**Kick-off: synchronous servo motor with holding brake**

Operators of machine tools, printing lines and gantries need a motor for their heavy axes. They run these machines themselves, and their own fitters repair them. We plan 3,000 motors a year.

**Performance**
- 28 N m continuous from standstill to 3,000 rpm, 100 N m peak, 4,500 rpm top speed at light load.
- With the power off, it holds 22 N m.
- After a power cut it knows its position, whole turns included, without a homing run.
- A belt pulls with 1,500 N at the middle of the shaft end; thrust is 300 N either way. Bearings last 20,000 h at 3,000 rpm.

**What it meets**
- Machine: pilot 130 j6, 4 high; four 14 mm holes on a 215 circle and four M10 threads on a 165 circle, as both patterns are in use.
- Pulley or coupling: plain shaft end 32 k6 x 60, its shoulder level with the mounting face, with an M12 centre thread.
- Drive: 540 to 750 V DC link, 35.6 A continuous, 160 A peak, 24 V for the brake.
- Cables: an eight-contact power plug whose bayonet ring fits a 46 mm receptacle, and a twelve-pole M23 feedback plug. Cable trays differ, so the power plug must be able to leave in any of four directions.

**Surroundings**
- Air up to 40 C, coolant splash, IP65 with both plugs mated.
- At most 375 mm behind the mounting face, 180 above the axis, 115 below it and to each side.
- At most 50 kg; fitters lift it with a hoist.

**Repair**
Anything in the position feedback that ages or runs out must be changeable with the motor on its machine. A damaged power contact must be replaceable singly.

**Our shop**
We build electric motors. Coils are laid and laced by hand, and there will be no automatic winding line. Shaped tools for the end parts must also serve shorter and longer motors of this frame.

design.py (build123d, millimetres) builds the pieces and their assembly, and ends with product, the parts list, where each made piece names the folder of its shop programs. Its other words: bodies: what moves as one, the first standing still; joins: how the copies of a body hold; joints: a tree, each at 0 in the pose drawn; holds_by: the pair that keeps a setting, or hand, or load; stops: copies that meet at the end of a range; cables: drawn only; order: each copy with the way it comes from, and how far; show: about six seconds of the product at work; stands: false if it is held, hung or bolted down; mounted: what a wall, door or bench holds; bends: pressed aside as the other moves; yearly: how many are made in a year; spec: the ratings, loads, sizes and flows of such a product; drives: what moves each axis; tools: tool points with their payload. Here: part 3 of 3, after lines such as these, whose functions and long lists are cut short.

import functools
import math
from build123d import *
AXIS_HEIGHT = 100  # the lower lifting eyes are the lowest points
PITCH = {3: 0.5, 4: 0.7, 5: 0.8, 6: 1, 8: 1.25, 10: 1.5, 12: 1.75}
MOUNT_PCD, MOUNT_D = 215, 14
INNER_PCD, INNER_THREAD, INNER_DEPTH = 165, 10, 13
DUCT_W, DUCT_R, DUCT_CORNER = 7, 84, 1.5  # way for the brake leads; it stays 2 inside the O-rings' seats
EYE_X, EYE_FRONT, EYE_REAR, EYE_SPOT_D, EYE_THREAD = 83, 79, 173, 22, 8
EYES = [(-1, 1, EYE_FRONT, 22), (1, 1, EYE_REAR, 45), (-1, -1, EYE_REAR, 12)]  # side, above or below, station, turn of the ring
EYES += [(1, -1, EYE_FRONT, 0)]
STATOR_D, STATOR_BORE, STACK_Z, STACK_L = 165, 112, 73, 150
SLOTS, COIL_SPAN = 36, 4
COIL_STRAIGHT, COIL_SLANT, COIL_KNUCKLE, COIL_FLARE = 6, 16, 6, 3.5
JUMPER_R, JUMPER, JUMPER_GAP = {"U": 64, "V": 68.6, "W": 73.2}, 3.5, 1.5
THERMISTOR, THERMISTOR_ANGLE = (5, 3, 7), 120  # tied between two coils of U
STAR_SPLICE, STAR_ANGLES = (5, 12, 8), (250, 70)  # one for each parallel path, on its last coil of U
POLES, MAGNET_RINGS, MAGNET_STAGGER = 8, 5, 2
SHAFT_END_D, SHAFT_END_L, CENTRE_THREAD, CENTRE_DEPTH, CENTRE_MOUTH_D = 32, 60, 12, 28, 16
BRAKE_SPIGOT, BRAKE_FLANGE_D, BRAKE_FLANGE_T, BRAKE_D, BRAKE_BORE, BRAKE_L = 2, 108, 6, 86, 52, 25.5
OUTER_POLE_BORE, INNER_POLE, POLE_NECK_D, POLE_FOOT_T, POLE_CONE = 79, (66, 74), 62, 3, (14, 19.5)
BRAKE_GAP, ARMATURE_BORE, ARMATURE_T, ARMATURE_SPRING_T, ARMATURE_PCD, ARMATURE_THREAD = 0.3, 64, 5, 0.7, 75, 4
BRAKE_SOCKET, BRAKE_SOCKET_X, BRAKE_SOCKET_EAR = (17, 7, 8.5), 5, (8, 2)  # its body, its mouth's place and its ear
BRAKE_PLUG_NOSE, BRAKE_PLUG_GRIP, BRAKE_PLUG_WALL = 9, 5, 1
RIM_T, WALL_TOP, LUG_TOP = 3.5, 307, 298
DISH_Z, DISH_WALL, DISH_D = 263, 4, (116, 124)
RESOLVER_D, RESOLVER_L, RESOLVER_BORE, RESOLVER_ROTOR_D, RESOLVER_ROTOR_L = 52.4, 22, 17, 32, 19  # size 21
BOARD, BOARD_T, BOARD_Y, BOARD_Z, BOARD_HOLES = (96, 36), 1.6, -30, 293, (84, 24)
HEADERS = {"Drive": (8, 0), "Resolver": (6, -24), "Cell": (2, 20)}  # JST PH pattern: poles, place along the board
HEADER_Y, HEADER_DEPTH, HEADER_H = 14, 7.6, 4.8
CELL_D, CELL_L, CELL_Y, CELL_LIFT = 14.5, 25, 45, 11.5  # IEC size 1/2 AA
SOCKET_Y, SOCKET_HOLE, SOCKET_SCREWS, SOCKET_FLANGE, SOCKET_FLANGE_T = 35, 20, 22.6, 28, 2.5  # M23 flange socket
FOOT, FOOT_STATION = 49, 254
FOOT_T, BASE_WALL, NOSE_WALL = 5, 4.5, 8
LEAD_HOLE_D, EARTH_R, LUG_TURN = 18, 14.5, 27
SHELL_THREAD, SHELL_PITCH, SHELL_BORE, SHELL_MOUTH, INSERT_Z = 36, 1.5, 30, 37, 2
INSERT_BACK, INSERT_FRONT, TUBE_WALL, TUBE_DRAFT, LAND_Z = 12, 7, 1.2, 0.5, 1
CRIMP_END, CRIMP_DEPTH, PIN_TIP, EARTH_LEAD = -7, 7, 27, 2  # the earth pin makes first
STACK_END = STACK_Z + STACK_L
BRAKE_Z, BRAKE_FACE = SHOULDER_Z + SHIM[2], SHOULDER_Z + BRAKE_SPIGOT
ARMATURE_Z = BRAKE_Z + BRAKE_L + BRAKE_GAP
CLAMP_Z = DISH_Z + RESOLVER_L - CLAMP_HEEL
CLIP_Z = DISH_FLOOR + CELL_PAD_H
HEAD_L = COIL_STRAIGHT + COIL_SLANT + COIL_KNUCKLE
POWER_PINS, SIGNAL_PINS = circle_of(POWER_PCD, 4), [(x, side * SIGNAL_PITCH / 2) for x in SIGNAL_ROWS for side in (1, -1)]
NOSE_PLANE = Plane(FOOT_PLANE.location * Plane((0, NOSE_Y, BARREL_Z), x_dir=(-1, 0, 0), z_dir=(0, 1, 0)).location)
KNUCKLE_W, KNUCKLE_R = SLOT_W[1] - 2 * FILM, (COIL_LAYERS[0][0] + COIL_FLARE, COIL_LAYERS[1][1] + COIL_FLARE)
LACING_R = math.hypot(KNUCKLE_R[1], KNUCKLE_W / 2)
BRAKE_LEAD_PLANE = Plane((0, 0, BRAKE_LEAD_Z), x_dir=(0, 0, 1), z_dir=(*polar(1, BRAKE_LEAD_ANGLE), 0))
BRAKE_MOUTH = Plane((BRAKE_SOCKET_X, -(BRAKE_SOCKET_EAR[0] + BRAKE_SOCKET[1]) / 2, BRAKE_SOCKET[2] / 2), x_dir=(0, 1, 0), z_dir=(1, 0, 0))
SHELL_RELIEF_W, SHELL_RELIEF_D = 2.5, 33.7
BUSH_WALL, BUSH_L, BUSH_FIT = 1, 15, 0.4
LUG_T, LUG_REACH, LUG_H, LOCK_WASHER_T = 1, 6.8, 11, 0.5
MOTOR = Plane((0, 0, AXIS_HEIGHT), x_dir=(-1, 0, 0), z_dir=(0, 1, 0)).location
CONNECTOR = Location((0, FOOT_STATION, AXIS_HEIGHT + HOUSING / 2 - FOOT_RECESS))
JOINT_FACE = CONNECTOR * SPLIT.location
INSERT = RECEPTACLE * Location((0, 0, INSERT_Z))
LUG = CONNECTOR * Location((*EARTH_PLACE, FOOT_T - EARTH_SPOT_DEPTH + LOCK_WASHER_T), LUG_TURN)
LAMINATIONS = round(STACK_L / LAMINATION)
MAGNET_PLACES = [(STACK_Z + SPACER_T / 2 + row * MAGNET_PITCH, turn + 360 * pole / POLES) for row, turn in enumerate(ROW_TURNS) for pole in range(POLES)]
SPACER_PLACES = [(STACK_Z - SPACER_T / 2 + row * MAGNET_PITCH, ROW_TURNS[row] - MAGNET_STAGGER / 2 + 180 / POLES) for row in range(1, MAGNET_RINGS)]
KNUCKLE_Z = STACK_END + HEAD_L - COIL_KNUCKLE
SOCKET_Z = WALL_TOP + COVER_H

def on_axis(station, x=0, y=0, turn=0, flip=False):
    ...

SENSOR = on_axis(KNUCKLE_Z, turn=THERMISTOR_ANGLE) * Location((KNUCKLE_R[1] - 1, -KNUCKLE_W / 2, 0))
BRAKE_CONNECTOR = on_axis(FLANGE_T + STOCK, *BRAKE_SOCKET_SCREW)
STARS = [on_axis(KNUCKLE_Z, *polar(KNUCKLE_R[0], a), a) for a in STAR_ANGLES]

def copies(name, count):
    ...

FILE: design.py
def made(folder, material, finish, **more):
    return {"folder": folder, "material": material, "finish": finish, **more}


def bought(name, material, finish, grams=None, **more):
    return {"bought": name, "material": material, "finish": finish, **({"grams": grams} if grams else {}), **more}


def screw(size, finish="blackened steel"):
    return {"bought": f"ISO4762 {size}", "finish": finish}


def thread(d, start, end, male=False, pitch=None):
    return {"male": male, "d": d, "pitch": pitch or PITCH[d], "from": list(start), "to": list(end)}


def way(place, direction):
    return [round(v, 4) for v in (place * Location(direction)).position - place.position]


def put(names, direction=None, travel=30, **more):
    step = {"put": [names] if isinstance(names, str) else names, **more}
    return {**step, "from": list(direction), "travel": travel} if direction else step


def lead(d, colour, *stops):
    """A lead through (place, point, heading) stops."""
    return {"d": d, "finish": colour, "through": [["frame", [round(v, 2) for v in (place * Location(point)).position], way(place, heading)] for place, point, heading in stops]}


FRONT, REAR, UP, RIGHT = (0, -1, 0), (0, 1, 0), (0, 0, 1), (1, 0, 0)
SLANT = way(JOINT_FACE, UP)
BLACK = "#36393f paint"
WIRE = "enamelled copper wire 1.0, class F, ten in parallel for 35.6 A"
BRAKE = "permanent-magnet holding brake 22 N m, 24 V 18 W"
ARMATURE = "brake armature with ring spring, 86 across"
PAPER, SLOT_FILM = "aramid phase paper 0.25, class F", "aramid-faced polyester film NMN 0.25, class F"
STACK, LINERS, WEDGES = copies("Stator lamination", LAMINATIONS), copies("Slot liner", SLOTS), copies("Slot wedge", SLOTS)
SEPARATORS, PAPERS, SPACERS = copies("Layer separator", SLOTS), ["Front phase paper-1", "Rear phase paper-1"], copies("Magnet spacer", len(SPACER_PLACES))
MAGNETS, WINDINGS = copies("Magnet", len(MAGNET_PLACES)), ["Winding U-1", "Winding V-1", "Winding W-1"]
CONTACTS = ["Earth contact-1", *copies("Power contact", 3), *copies("Signal contact", 4)]
PLUGS, PUTTY, SPLICES = [f"{name} plug-1" for name in HEADERS], ["Front putty-1", "Rear putty-1"], copies("Star splice", len(STARS))
JUMPER_BACK = STACK_END + HEAD_L + JUMPER_GAP + JUMPER
POWER_LEAD_D, STAR_LEAD_D = 4.4, JUMPER  # 6 mm2, silicone-insulated; the coils' own wires in a sleeve
SMALL_LEAD_D = 1.8  # 0.75 mm2, for the brake
PLUG_Y, PLUG_Z = BOARD_Y + HEADER_Y + HEADER_DEPTH / 2 + 1.5, BOARD_Z + BOARD_T + HEADER_H / 2


def into_barrel(place):
    return [(INSERT, (*place, z), UP) for z in (-INSERT_BACK, CRIMP_END)]


def to_contact(place, x, y, height):
    """Through the bush, up and into the crimp barrel of a contact. Drawn straight up, the lead ends 40 above the open base, where it is crimped."""
    return [(CONNECTOR, (x, y, z), UP) for z in (FOOT_T - BUSH_L, height)] + into_barrel(place)


def phase_lead(phase, colour, pin, x, y, height):
    """It is welded to the back of its jumper ring, and rises behind the other two."""
    z = JUMPER_BACK + POWER_LEAD_D / 2
    return lead(POWER_LEAD_D, colour, *[(MOTOR, (-x, math.sqrt(r * r - x * x), z), REAR) for r in (JUMPER_R[phase], KNUCKLE_R[1])], *to_contact(POWER_PINS[pin], x, y, height))


def brake_tail(colour, side):
    """From the coil, out through the yoke and round its flange, to the back of the socket."""
    hole, mouth, aside = on_axis(BRAKE_Z) * BRAKE_LEAD_PLANE.location, BRAKE_CONNECTOR * BRAKE_MOUTH.location, 1.2 * side
    return lead(SMALL_LEAD_D, colour, (hole, (0, aside, OUTER_POLE_BORE / 2), UP), (hole, (0, aside, BRAKE_FLANGE_D / 2 - 3), UP), (hole, (-8, aside, BRAKE_FLANGE_D / 2 + 6), (-1, 0, 0.5)),
                (mouth, (-aside, 1, -BRAKE_SOCKET[0]), UP))


def brake_lead(colour, pin, side):
    """It lies in the duct before the rotor goes in. Its loop lets the flange stand 45 off while the plug goes in, and is too short to reach the armature."""
    x, duct, mouth = 1.2 * side, DUCT_R - 1.3, BRAKE_CONNECTOR * BRAKE_MOUTH.location
    loop = MOTOR * Plane((28, 65, 33), x_dir=(1, -0.3, 0), z_dir=(-0.3, -1, 0.6)).location
    return lead(SMALL_LEAD_D, colour, (mouth, (x, 1, BRAKE_PLUG_GRIP), UP), (loop, (0, -8.5, -x), RIGHT), (loop, (8.5, 0, -x), REAR), (loop, (0, 8.5, -x), (-1, 0, 0)),
                (MOTOR, (10, 76, 38 - x), (-1, 0.2, 0)), (MOTOR, (-x, duct - 3.5, STACK_Z - HEAD_L + 3), (0, 0.2, 1)), *[(MOTOR, (-x, duct, z), UP) for z in (STACK_Z - 10, STACK_END)],
                (MOTOR, (-x, duct - 3, FOOT_STATION - 14), UP), (CONNECTOR, (x, -5, -6.5), UP), (CONNECTOR, (x, -5, 24), UP), *into_barrel(SIGNAL_PINS[pin]))


def star_lead(path, way):
    """From a path's last coil of V (way -1) or W (+1), two slots away, along the inside of the head to its splice."""
    r, z, turn = KNUCKLE_R[0] - STAR_LEAD_D / 2, COIL_KNUCKLE / 3, 2 * way * 360 / SLOTS
    return lead(STAR_LEAD_D, "white fabric", (on_axis(KNUCKLE_Z, turn=STAR_ANGLES[path] + turn), (r, 0, z), (0, -way, 0)),
                (STARS[path], (-STAR_SPLICE[0] / 2, way * STAR_SPLICE[1] / 2, z), (0, -way, 0)))


def sensor_lead(colour, pin, side):
    """Round the outside of the rear head, and up in front of the phases."""
    z = THERMISTOR[2] - 1.5 + 0.8 * side
    return lead(1.4, colour, (SENSOR, (0, -THERMISTOR[1] / 2, z), (1, -0.7, 0)), (on_axis(KNUCKLE_Z + z, turn=THERMISTOR_ANGLE - 14), (LACING_R + 3, 0, 0), (0, -1, 0)),
                *to_contact(SIGNAL_PINS[pin], 4.6, -3.5 + 0.8 * side, 18))


def magnet_row(row):
    """Each magnet is laid straight down on its glue, between the teeth of a spacer."""
    return [put(MAGNETS[k], way(on_axis(0, turn=MAGNET_PLACES[k][1]), RIGHT), 10) for k in range(row * POLES, (row + 1) * POLES)]


def feedback_lead():
    """It lies in a loop, long enough to lift the cover off and pull the plug."""
    x, z = HEADERS["Drive"][1], WALL_TOP - 5
    return lead(4, "grey rubber", (MOTOR, (0, SOCKET_Y, SOCKET_Z - 5), (0, 0, -1)), (MOTOR, (-15, SOCKET_Y + 5, PLUG_Z), (-1, 0.35, 0)), (MOTOR, (-38, SOCKET_Y + 11, z - 2), (-1, 0, 0.1)),
                (MOTOR, (-54, SOCKET_Y - 5, z), FRONT), (MOTOR, (-38, 14, z), RIGHT), (MOTOR, (x, PLUG_Y + 4, PLUG_Z), FRONT), (MOTOR, (x, PLUG_Y, PLUG_Z), FRONT))


def cell_lead(colour, side):
    x = HEADERS["Cell"][1] + side
    return lead(1.2, colour, (MOTOR, (side * CELL_L / 2, CELL_Y, CLIP_Z + CELL_LIFT), (side, 0, 0)), (MOTOR, (side * (CELL_L / 2 + 6), CELL_Y - 4, CLAMP_Z + 3), (0, -0.6, 1)),
                *([(MOTOR, (0, 24, CLAMP_Z + 7), (1, -0.3, 0))] if side < 0 else []), (MOTOR, (x, 3, PLUG_Z), FRONT), (MOTOR, (x, PLUG_Y, PLUG_Z), FRONT))


product = {
    "name": "Synchronous servo motor",
    "yearly": 3000,
    "pieces": {
        "Housing": made("housing", "aluminium 6063-T6", BLACK),
        "Flange": made("flange", "aluminium A380", "aluminium"),
        "Rear shield": made("rear_shield", "aluminium A380", BLACK),
        "Rear cover": made("rear_cover", "aluminium A380", BLACK),
        "Stator lamination": made("stator_lamination", "electrical steel M400-50A", "steel"),  # annealed by its mill
        "Slot wedge": made("slot_wedge", "PPS-GF40", "#a8743a plastic"),
        "Shaft": made("shaft", "steel C45", "steel"),
        "Rotor sleeve": made("rotor_sleeve", "structural steel S355", "steel"),
        "Magnet spacer": made("magnet_spacer", "PPS-GF40", "black plastic"),
        "End ring": made("end_ring", "stainless steel 304", "stainless steel"),
        "Brake hub": made("brake_hub", "steel C45", "steel"),
        "Feedback board": made("feedback_board", "FR4", "green plastic"),
        "Cover gasket": made("cover_gasket", "foam", "black rubber"),  # both are closed-cell silicone sponge with an adhesive back
        "Lid gasket": made("lid_gasket", "foam", "black rubber"),
        "Connector base": made("connector_base", "aluminium A380", BLACK, threads=[thread(SHELL_THREAD, NOSE_PLANE.origin, NOSE_PLANE.offset(-NOSE_WALL).origin, pitch=SHELL_PITCH)]),
        "Connector lid": made("connector_lid", "aluminium A380", BLACK),
        "Receptacle shell": made("receptacle_shell", "brass C360", "nickel", threads=[thread(SHELL_THREAD, (0, 0, -SHELL_RELIEF_W), (0, 0, -NOSE_WALL), True, SHELL_PITCH)]),
        "Contact insert": made("contact_insert", "PBT-GF30 V0", "black plastic"),
        "Rating plate": made("rating_plate", "aluminium 5052-H32", "aluminium"),

        "Number tag": made("number_tag", "aluminium 5052-H32", BLACK),
        "Winding U": bought(WIRE + ", phase U", "copper", "copper", 1050),
        "Winding V": bought(WIRE + ", phase V", "copper", "copper", 1050),
        "Winding W": bought(WIRE + ", phase W", "copper", "copper", 1050),
        # The lining machine creases these two from the reel, and cuts them off as it pushes them in.
        "Slot liner": bought(SLOT_FILM + ", slit 43.5 wide", "PET", "#efe9d6 plastic"),
        "Layer separator": bought(SLOT_FILM + ", slit 10 wide", "PET", "#efe9d6 plastic"),
        "Front phase paper": bought(PAPER + ", front head", "fabric", "#efe9d6 plastic", 5),
        "Rear phase paper": bought(PAPER + ", rear head", "fabric", "#efe9d6 plastic", 5),
        "Lacing tape": bought("glass lacing tape 8 x 0.5", "fabric", "white fabric", 4),
        "Thermistor": bought("PTC winding thermistor 140 C, DIN 44081", "PET", "blue plastic", 1),  # it guards the cell and the board too
        "Star splice": bought("insulated parallel crimp splice for 12 mm2, class F", "copper", "white plastic", 3),
        "Magnet": bought("NdFeB arc magnet N38UH 109 x 101 x 28.5, 38 degrees", "steel", "nickel", 30),
        "Magnet band": bought("aramid filament tape with epoxy", "fabric", "#c9a63a plastic", 47),
        "Front putty": bought("epoxy balancing putty, 1 g", "resin", "blue plastic", 1),
        "Rear putty": bought("epoxy balancing putty, 0.2 g", "resin", "blue plastic", 0.2),
        "Hub key": bought("parallel key DIN 6885 A 6 x 6 x 14", "steel C45", "steel"),
        "Front bearing inner": bought("ball bearing 6208-2Z C3, 40 x 80 x 18, polyurea grease for 160 C", "bearing steel 100Cr6", "steel", 110),
        "Front bearing outer": bought("ball bearing 6208-2Z C3, 40 x 80 x 18, polyurea grease for 160 C", "bearing steel 100Cr6", "steel", 260),
        "Rear bearing inner": bought("ball bearing 6206-2Z C3, 30 x 62 x 16, polyurea grease for 160 C", "bearing steel 100Cr6", "steel", 60),
        "Rear bearing outer": bought("ball bearing 6206-2Z C3, 30 x 62 x 16, polyurea grease for 160 C", "bearing steel 100Cr6", "steel", 140),
        "Circlip": bought("inverted circlip AV 40 x 1.75", "spring steel", "blackened steel", flexible=True),
        "Wave spring": bought("wave spring washer 61 x 52 x 0.6, 4.5 high, 180 N at 3", "spring steel", "blackened steel", flexible=True),
        "Shaft seal": bought("radial shaft seal DIN 3760 AS 40 x 52 x 7", "rubber FKM", "black rubber", 12),
        "Shield O-ring": bought("O-ring 168 x 2", "rubber FKM", "black rubber"),
        "Bearing O-ring": bought("O-ring 62 x 1.5", "rubber FKM", "black rubber"),
        "Foot O-ring": bought("O-ring 41 x 1.5", "rubber FKM", "black rubber"),
        "Shell O-ring": bought("O-ring 37 x 1.5", "rubber FKM", "black rubber"),
        "Brake yoke": bought(BRAKE, "steel", "zinc steel", 410),
        "Brake magnet": bought(BRAKE, "steel", "dark grey paint", 35),
        "Brake inner pole": bought(BRAKE, "steel", "zinc steel", 185),
        "Brake coil": bought(BRAKE, "copper", "copper", 95),
        "Brake armature": bought(ARMATURE, "steel", "blackened steel", 98),
        "Brake spring": bought(ARMATURE, "spring steel", "blackened steel", 12, flexible=True),
        "Brake shim": bought("shim ring DIN 988 63 x 80 x 0.5", "steel", "steel"),
        "Brake socket": bought("keyed wire-to-wire socket with ear, 2 poles, 5 A, 125 C", "PA6-GF30", "black plastic", 1.5),
        "Brake plug": bought("keyed wire-to-wire plug, 2 poles, 5 A, 125 C", "PA6-GF30", "black plastic", 1),
        "Resolver stator": bought("resolver stator size 21, 7 V 10 kHz", "steel", "stainless steel", 190),
        "Resolver rotor": bought("resolver rotor size 21, bore 17", "steel", "steel", 70),
        "Tail washer": bought("washer ISO 7094 M6, 22 x 2", "steel", "zinc steel"),
        "Resolver clamp": bought("synchro clamp for M3", "stainless steel 304", "stainless steel"),
        **{f"{name} header": bought(f"keyed side-entry header on the JST PH pattern, {poles} poles, 2 A, 125 C", "PA6-GF30", "white plastic", 0.5) for name, (poles, _) in HEADERS.items()},
        **{f"{name} plug": bought(f"keyed plug on the JST PH pattern, {poles} poles, 2 A, 125 C", "PA6-GF30", "white plastic", 0.5) for name, (poles, _) in HEADERS.items()},
        "Backup cell": bought("high-temperature primary cell ER14250 (SL-550), 3.6 V 0.8 Ah, 130 C, with leads", "steel", "#5b3d96 plastic", 10),
        "Cell clip": bought("spring clip for a 14.5 cell", "spring steel", "nickel", flexible=True),
        "Feedback socket": bought("M23 flange socket, 12 poles, 7.5 A, IP67, with its seal", "brass C360", "nickel", 45),
        "Power contact": bought("snap-in crimp pin 3.6 for 6 mm2, 70 A", "brass C360", "silver"),
        "Earth contact": bought("first-make snap-in crimp pin 3.6 for 6 mm2, 70 A", "brass C360", "silver"),
        "Signal contact": bought("snap-in crimp pin 1.5 for 0.75 mm2, 10 A", "brass C360", "gold"),
        "Snap ring": bought("snap ring SB 37 x 1.5", "spring steel", "steel", flexible=True),
        "Lead bush": bought("silicone grommet bush for an 18 hole, 180 C", "silicone", "black rubber"),
        "Earth lug": bought("ring terminal M4 for 6 mm2, right-angled", "copper", "tin"),
        "Lock washer": bought("serrated lock washer DIN 6798 A 4.3", "spring steel", "zinc steel"),
        "Lifting eye": bought("eye bolt DIN 580 M8", "steel", BLACK, 55, threads=[thread(EYE_THREAD, (0, 0, 0), (0, 0, -13), True)]),
        "Drive rivet": bought("round-head grooved pin ISO 8746 2 x 5", "steel", BLACK),
        "Flange screw": screw("M8x25"), "Shield screw": screw("M8x25"), "Brake screw": screw("M6x16"), "Tail screw": screw("M6x12"),
        "Armature screw": screw("M4x6"), "Cover screw": screw("M4x12"), "Foot screw": screw("M4x12"), "Earth screw": screw("M4x16", "zinc steel"), "Ear screw": screw("M3x8"),
        "Lid screw": screw("M3x16"), "Clamp screw": screw("M3x10"), "Board screw": screw("M3x8"), "Socket screw": screw("M3x8"), "Clip screw": screw("M3x5"),
    },
    "bodies": {
        "frame": ["Housing-1"],
        "rotor": ["Shaft-1", "Rotor sleeve-1", *MAGNETS, *SPACERS, *copies("End ring", 2), "Magnet band-1", *PUTTY, "Front bearing inner-1",
                  "Rear bearing inner-1", "Circlip-1", "Hub key-1", "Brake hub-1", "Brake spring-1", *copies("Armature screw", 3), "Resolver rotor-1", "Tail washer-1", "Tail screw-1"],
        "armature": ["Brake armature-1"],
    },
    "joins": [
        # The sheets are glued into one stack, with a few dots each.
        *[[sheet, following, "glue"] for sheet, following in zip(STACK, STACK[1:])],
        *[[STACK[k], "Housing-1", "press"] for k in (0, -1)], *[[STACK[k], "Housing-1", "glue"] for k in (1, -2)],
        *[[liner, STACK[0], "glue"] for liner in LINERS],
        *[[name, liner, "glue"] for names in (WEDGES, SEPARATORS) for name, liner in zip(names, LINERS)],
        *[[winding, LINERS[3 * k], "glue"] for k, winding in enumerate(WINDINGS)],
        *[[paper, "Winding U-1", "glue"] for paper in PAPERS],
        *[[tape, winding, "tie"] for tape in copies("Lacing tape", 2) for winding in WINDINGS],
        ["Thermistor-1", "Winding U-1", "glue"], *[[name, "Winding U-1", "glue"] for name in SPLICES],
        # The sleeve is shrunk on hot, the hub pressed on cold.
        ["Rotor sleeve-1", "Shaft-1", "press"], ["Brake hub-1", "Shaft-1", "press"],
        *[[name, "Rotor sleeve-1", "glue"] for name in MAGNETS],
        *[[name, MAGNETS[row * POLES], "glue"] for row, name in enumerate(SPACERS)],
        *[[dab, end_ring, "glue"] for dab, end_ring in zip(PUTTY, copies("End ring", 2))],
        *[[name, "Rotor sleeve-1", "press"] for name in copies("End ring", 2)],
        *[["Magnet band-1", name, "glue"] for name in copies("End ring", 2)],
        ["Front bearing inner-1", "Shaft-1", "press"], ["Rear bearing inner-1", "Shaft-1", "press"], ["Front bearing outer-1", "Flange-1", "press"], ["Shaft seal-1", "Flange-1", "press"],
        *[[f"{name} header-1", "Feedback board-1", "solder"] for name in HEADERS],
        *[[f"{name} plug-1", f"{name} header-1", "press"] for name in HEADERS], ["Brake plug-1", "Brake socket-1", "press"],  # friction locks, pulled by hand
        *[[name, "Contact insert-1", "snap"] for name in CONTACTS],
        ["Cover gasket-1", "Rear cover-1", "glue"], ["Lid gasket-1", "Connector lid-1", "glue"],
        # Threadlocker, on what turns and on the shell that the plug's ring twists
        ["Tail screw-1", "Shaft-1", "glue"], *[[name, "Brake hub-1", "glue"] for name in copies("Armature screw", 3)], ["Receptacle shell-1", "Connector base-1", "glue"],
        ["Backup cell-1", "Cell clip-1", "clamp"], ["Lead bush-1", "Connector base-1", "press"],
        ["Rating plate-1", "Housing-1", "glue"],
        *[[name, "Flange-1", "press"] for name in copies("Drive rivet", 2)],
    ],
    "joints": [
        {"name": "shaft", "type": "hinge", "on": "frame", "moves": "rotor", "at": [0, 0, AXIS_HEIGHT], "axis": [0, 1, 0]},
        # Without current, the brake's magnet draws the armature across the gap, against the ring spring.
        {"name": "brake", "type": "slide", "on": "rotor", "moves": "armature", "at": [0, ARMATURE_Z, AXIS_HEIGHT], "axis": list(FRONT), "range": [0, BRAKE_GAP],
         "holds_by": ["Brake spring-1", "Brake armature-1"]}],
    "stops": [{"joint": "brake", "at": BRAKE_GAP, "between": ["Brake armature-1", "Brake yoke-1"]}],
    "bends": [["Brake spring-1", "Brake armature-1"]],
    # The brake holds 22 N m, less than the motor drives.
    "drives": [{"joint": "shaft", "by": ["Winding U-1", "Rotor sleeve-1"], "rated": 28, "peak": 100, "speed": 27000, "brake": True}],
    "tools": [{"on": "Shaft-1", "at": [0, -SHAFT_END_L / 2, AXIS_HEIGHT], "payload_kg": 150}],  # it lifts nothing: this is a belt's pull of 1,500 N
    # Rails, all from the drive in its cabinet:
    #   phases U, V, W: 540 to 750 V link, 35.6 A, 160 A peak; power contacts, 6 mm2 leads to the jumper rings, a star splice for each path in the rear head
    #   earth: first-make contact, 6 mm2 to the lug, between toothed washers on bare metal, and its own screw 9 deep in the housing;
    #     base, lid and shell meet the housing and each other on machined faces that are masked from the paint
    #   brake: 24 V 0.75 A from the drive's brake output; signal contacts 1 and 2, through the housing's duct to the plug behind the flange, and on to the coil
    #   thermistor: the drive's temperature input; signal contacts 3 and 4
    #   feedback: 8 V 70 mA and the data bus; M23 socket to the board's J1, J2 to the resolver, J3 to the 3.6 V cell
    # Fuses and the stop circuit are in the drive: it cuts the phases and the brake rail, and the brake's magnet closes it.
    "cables": [
        phase_lead("U", "black rubber", 1, 4.5, 3.5, 13), phase_lead("W", "grey rubber", 2, 0, 4.2, 6), phase_lead("V", "brown rubber", 3, -4.5, 3.5, 13),
        *[star_lead(path, side) for path in range(len(STARS)) for side in (-1, 1)],
        lead(POWER_LEAD_D, "#9bc53d rubber", (LUG, (LUG_REACH, 0, LUG_H), UP), (CONNECTOR, (2, 8 - EARTH_R, 40), (-0.1, 0.4, 1)), *into_barrel(POWER_PINS[0])),
        brake_lead("red rubber", 0, 1), brake_lead("blue rubber", 1, -1), brake_tail("red rubber", 1), brake_tail("blue rubber", -1),
        sensor_lead("white rubber", 2, 1), sensor_lead("yellow rubber", 3, -1),
        feedback_lead(),
        lead(3, "black rubber", (MOTOR, (-19, 10, DISH_Z + RESOLVER_L), UP), (MOTOR, (HEADERS["Resolver"][1] + 1, -3, PLUG_Z), FRONT), (MOTOR, (HEADERS["Resolver"][1], PLUG_Y, PLUG_Z), FRONT)),
        cell_lead("red rubber", 1), cell_lead("black rubber", -1),
    ],
    "order": [
        put("Housing-1"),
        {"group": "stator", "steps": [
            put(STACK[0]), *[put(sheet, REAR, 5) for sheet in STACK[1:]],
            # The liners' flaps stand open while the coils go in, and are folded over before the wedges.
            put(LINERS, REAR, 160), put(SEPARATORS, REAR, 165), *[put(winding, in_place="wound") for winding in WINDINGS], put(PAPERS, in_place="wound"), put(WEDGES, REAR, 190),
            *[put(name, way(star, (-1, 0, 0)), 15) for name, star in zip(SPLICES, STARS)],
            put("Thermistor-1", way(SENSOR, RIGHT), 15), put(copies("Lacing tape", 2), in_place="wound")]},
        # Dipped in class F varnish and baked, the stator slides into the hot housing on a centring mandrel, with a blade in notch and duct; its epoxy sets in the oven.
        put("@stator", REAR, 250),
        {"group": "rotor", "steps": [
            put("Shaft-1"), put("Rotor sleeve-1", FRONT, 295), put("End ring-2", REAR, 70),
            # The magnets are glued on unmagnetised, and magnetised under the finished band.
            put(SPACERS[-1], FRONT, 260), *magnet_row(MAGNET_RINGS - 1), *magnet_row(MAGNET_RINGS - 2),
            *[step for row in reversed(range(MAGNET_RINGS - 2)) for step in (put(SPACERS[row], FRONT, 230), *magnet_row(row))],
            put("End ring-1", FRONT, 140), put("Magnet band-1", in_place="wound"), put("Hub key-1", UP, 15),
            {"group": "brake hub", "steps": [put("Brake hub-1"), put(["Brake armature-1", "Brake spring-1"], FRONT, 25), put(copies("Armature screw", 3), FRONT, 30)]},
            put("@brake hub", FRONT, 135),
            # The finished rotor is balanced in two planes, and measured for the brake's shim.
            put(PUTTY[0], FRONT, 20), put(PUTTY[1], REAR, 20), put(["Rear bearing inner-1", "Rear bearing outer-1"], REAR, 50)]},
        {"group": "drive end", "steps": [
            put("Flange-1"), put("Shield O-ring-1", REAR, 20), put(["Front bearing inner-1", "Front bearing outer-1"], REAR), put("Brake shim-1", REAR, 10),
            put(["Brake yoke-1", "Brake magnet-1", "Brake inner pole-1", "Brake coil-1"], REAR, 10), put(copies("Brake screw", 4), REAR, 45),
            put("Brake socket-1", REAR, 45), put("Ear screw-1", REAR, 50),
            put("@rotor", REAR, 125), put("Circlip-1", FRONT, 80), put("Shaft seal-1", FRONT, 75),
            # The plug goes in while the flange stands on its fixture, 45 short of the housing.
            {"put": ["Brake plug-1"], "path": [[-BRAKE_PLUG_NOSE - 1, 0, 0], [0, 12, 0], [0, 0, 45]]}]},
        put("@drive end", FRONT, 275), put(copies("Flange screw", 8), FRONT, 45),
        {"group": "rear end", "steps": [put("Rear shield-1"), put("Shield O-ring-2", FRONT, 55), put("Wave spring-1", FRONT), put("Bearing O-ring-1", FRONT, 20)]},
        put("@rear end", REAR, 60), put(copies("Shield screw", 4), REAR, 40),
        put("Resolver rotor-1", REAR, 50), put("Tail washer-1", REAR), put("Tail screw-1", REAR, 40),
        put("Resolver stator-1", REAR, 50), put(copies("Resolver clamp", 3), REAR), put(copies("Clamp screw", 3), REAR, 35),
        put("Cell clip-1", REAR, 45), put("Clip screw-1", REAR, 50), put("Backup cell-1", REAR, 40),
        {"group": "board", "steps": [put("Feedback board-1"), put([f"{name} header-1" for name in HEADERS], REAR, 10)]},
        put("@board", REAR), put(copies("Board screw", 4), REAR), put(PLUGS, UP, 10),
        {"group": "cover", "steps": [put("Rear cover-1"), put("Feedback socket-1", REAR, 10), put(copies("Socket screw", 4), REAR), put("Cover gasket-1", FRONT, 10)]},
        put("@cover", REAR, 10), put(copies("Cover screw", 4), REAR, 35),
        {"group": "base", "steps": [
            put("Connector base-1"), put("Shell O-ring-1", REAR, 10), put("Receptacle shell-1", REAR, 15), put("Contact insert-1", REAR, 50), put("Snap ring-1", REAR, 35),
            put("Foot O-ring-1", (0, 0, -1), 10)]},
        put("@base", UP, 10), put(copies("Foot screw", 4), UP, 70),
        put("Lead bush-1", UP, 60), put("Lock washer-1", UP, 40), put("Earth lug-1", UP, 40), put("Lock washer-2", UP, 40), put("Earth screw-1", UP, 45),
        # Each contact is crimped to its lead above the open base, lowered in and pushed home from behind.
        {"put": CONTACTS, "path": [[0, -(PIN_TIP + EARTH_LEAD + INSERT_BACK + 1), 0], [0, 0, 45]]},
        {"group": "lid", "steps": [put("Connector lid-1"), put("Lid gasket-1", way(JOINT_FACE, (0, 0, -1)), 10)]},
        put("@lid", SLANT, 20), put(copies("Lid screw", 2), SLANT, 45),
        *[put(f"Lifting eye-{k + 1}", (0, 0, level), 50) for k, (_, level, _, _) in enumerate(EYES)],
        put("Rating plate-1", RIGHT, 10), put("Number tag-1", RIGHT, 10), put(copies("Drive rivet", 2), RIGHT, 10),
    ],
    "show": [{"move": {"shaft": 90}, "seconds": 1}, {"move": {"shaft": 1170}, "seconds": 2.5}, {"move": {"shaft": 360}, "seconds": 1.5}, {"move": {"shaft": 0}, "seconds": 1},
             {"move": {"brake": BRAKE_GAP}, "seconds": 0.3}],
    "stands": False,
    "mounted": ["Flange-1"],
    "spec": {
        "grams": 43500, "ip": 65,  # with both plugs mated
        "mates": [["Flange-1", f"PCD {MOUNT_PCD}"], ["Flange-1", f"PCD {INNER_PCD}"], ["Shaft-1", "M12"]],
        "loads": [{"joint": "shaft", "newton_metres": 100}, {"on": "Shaft-1", "newtons": 1500, "way": [0, 0, -1], "at": [0, -SHAFT_END_L / 2, AXIS_HEIGHT]}],
    },
}
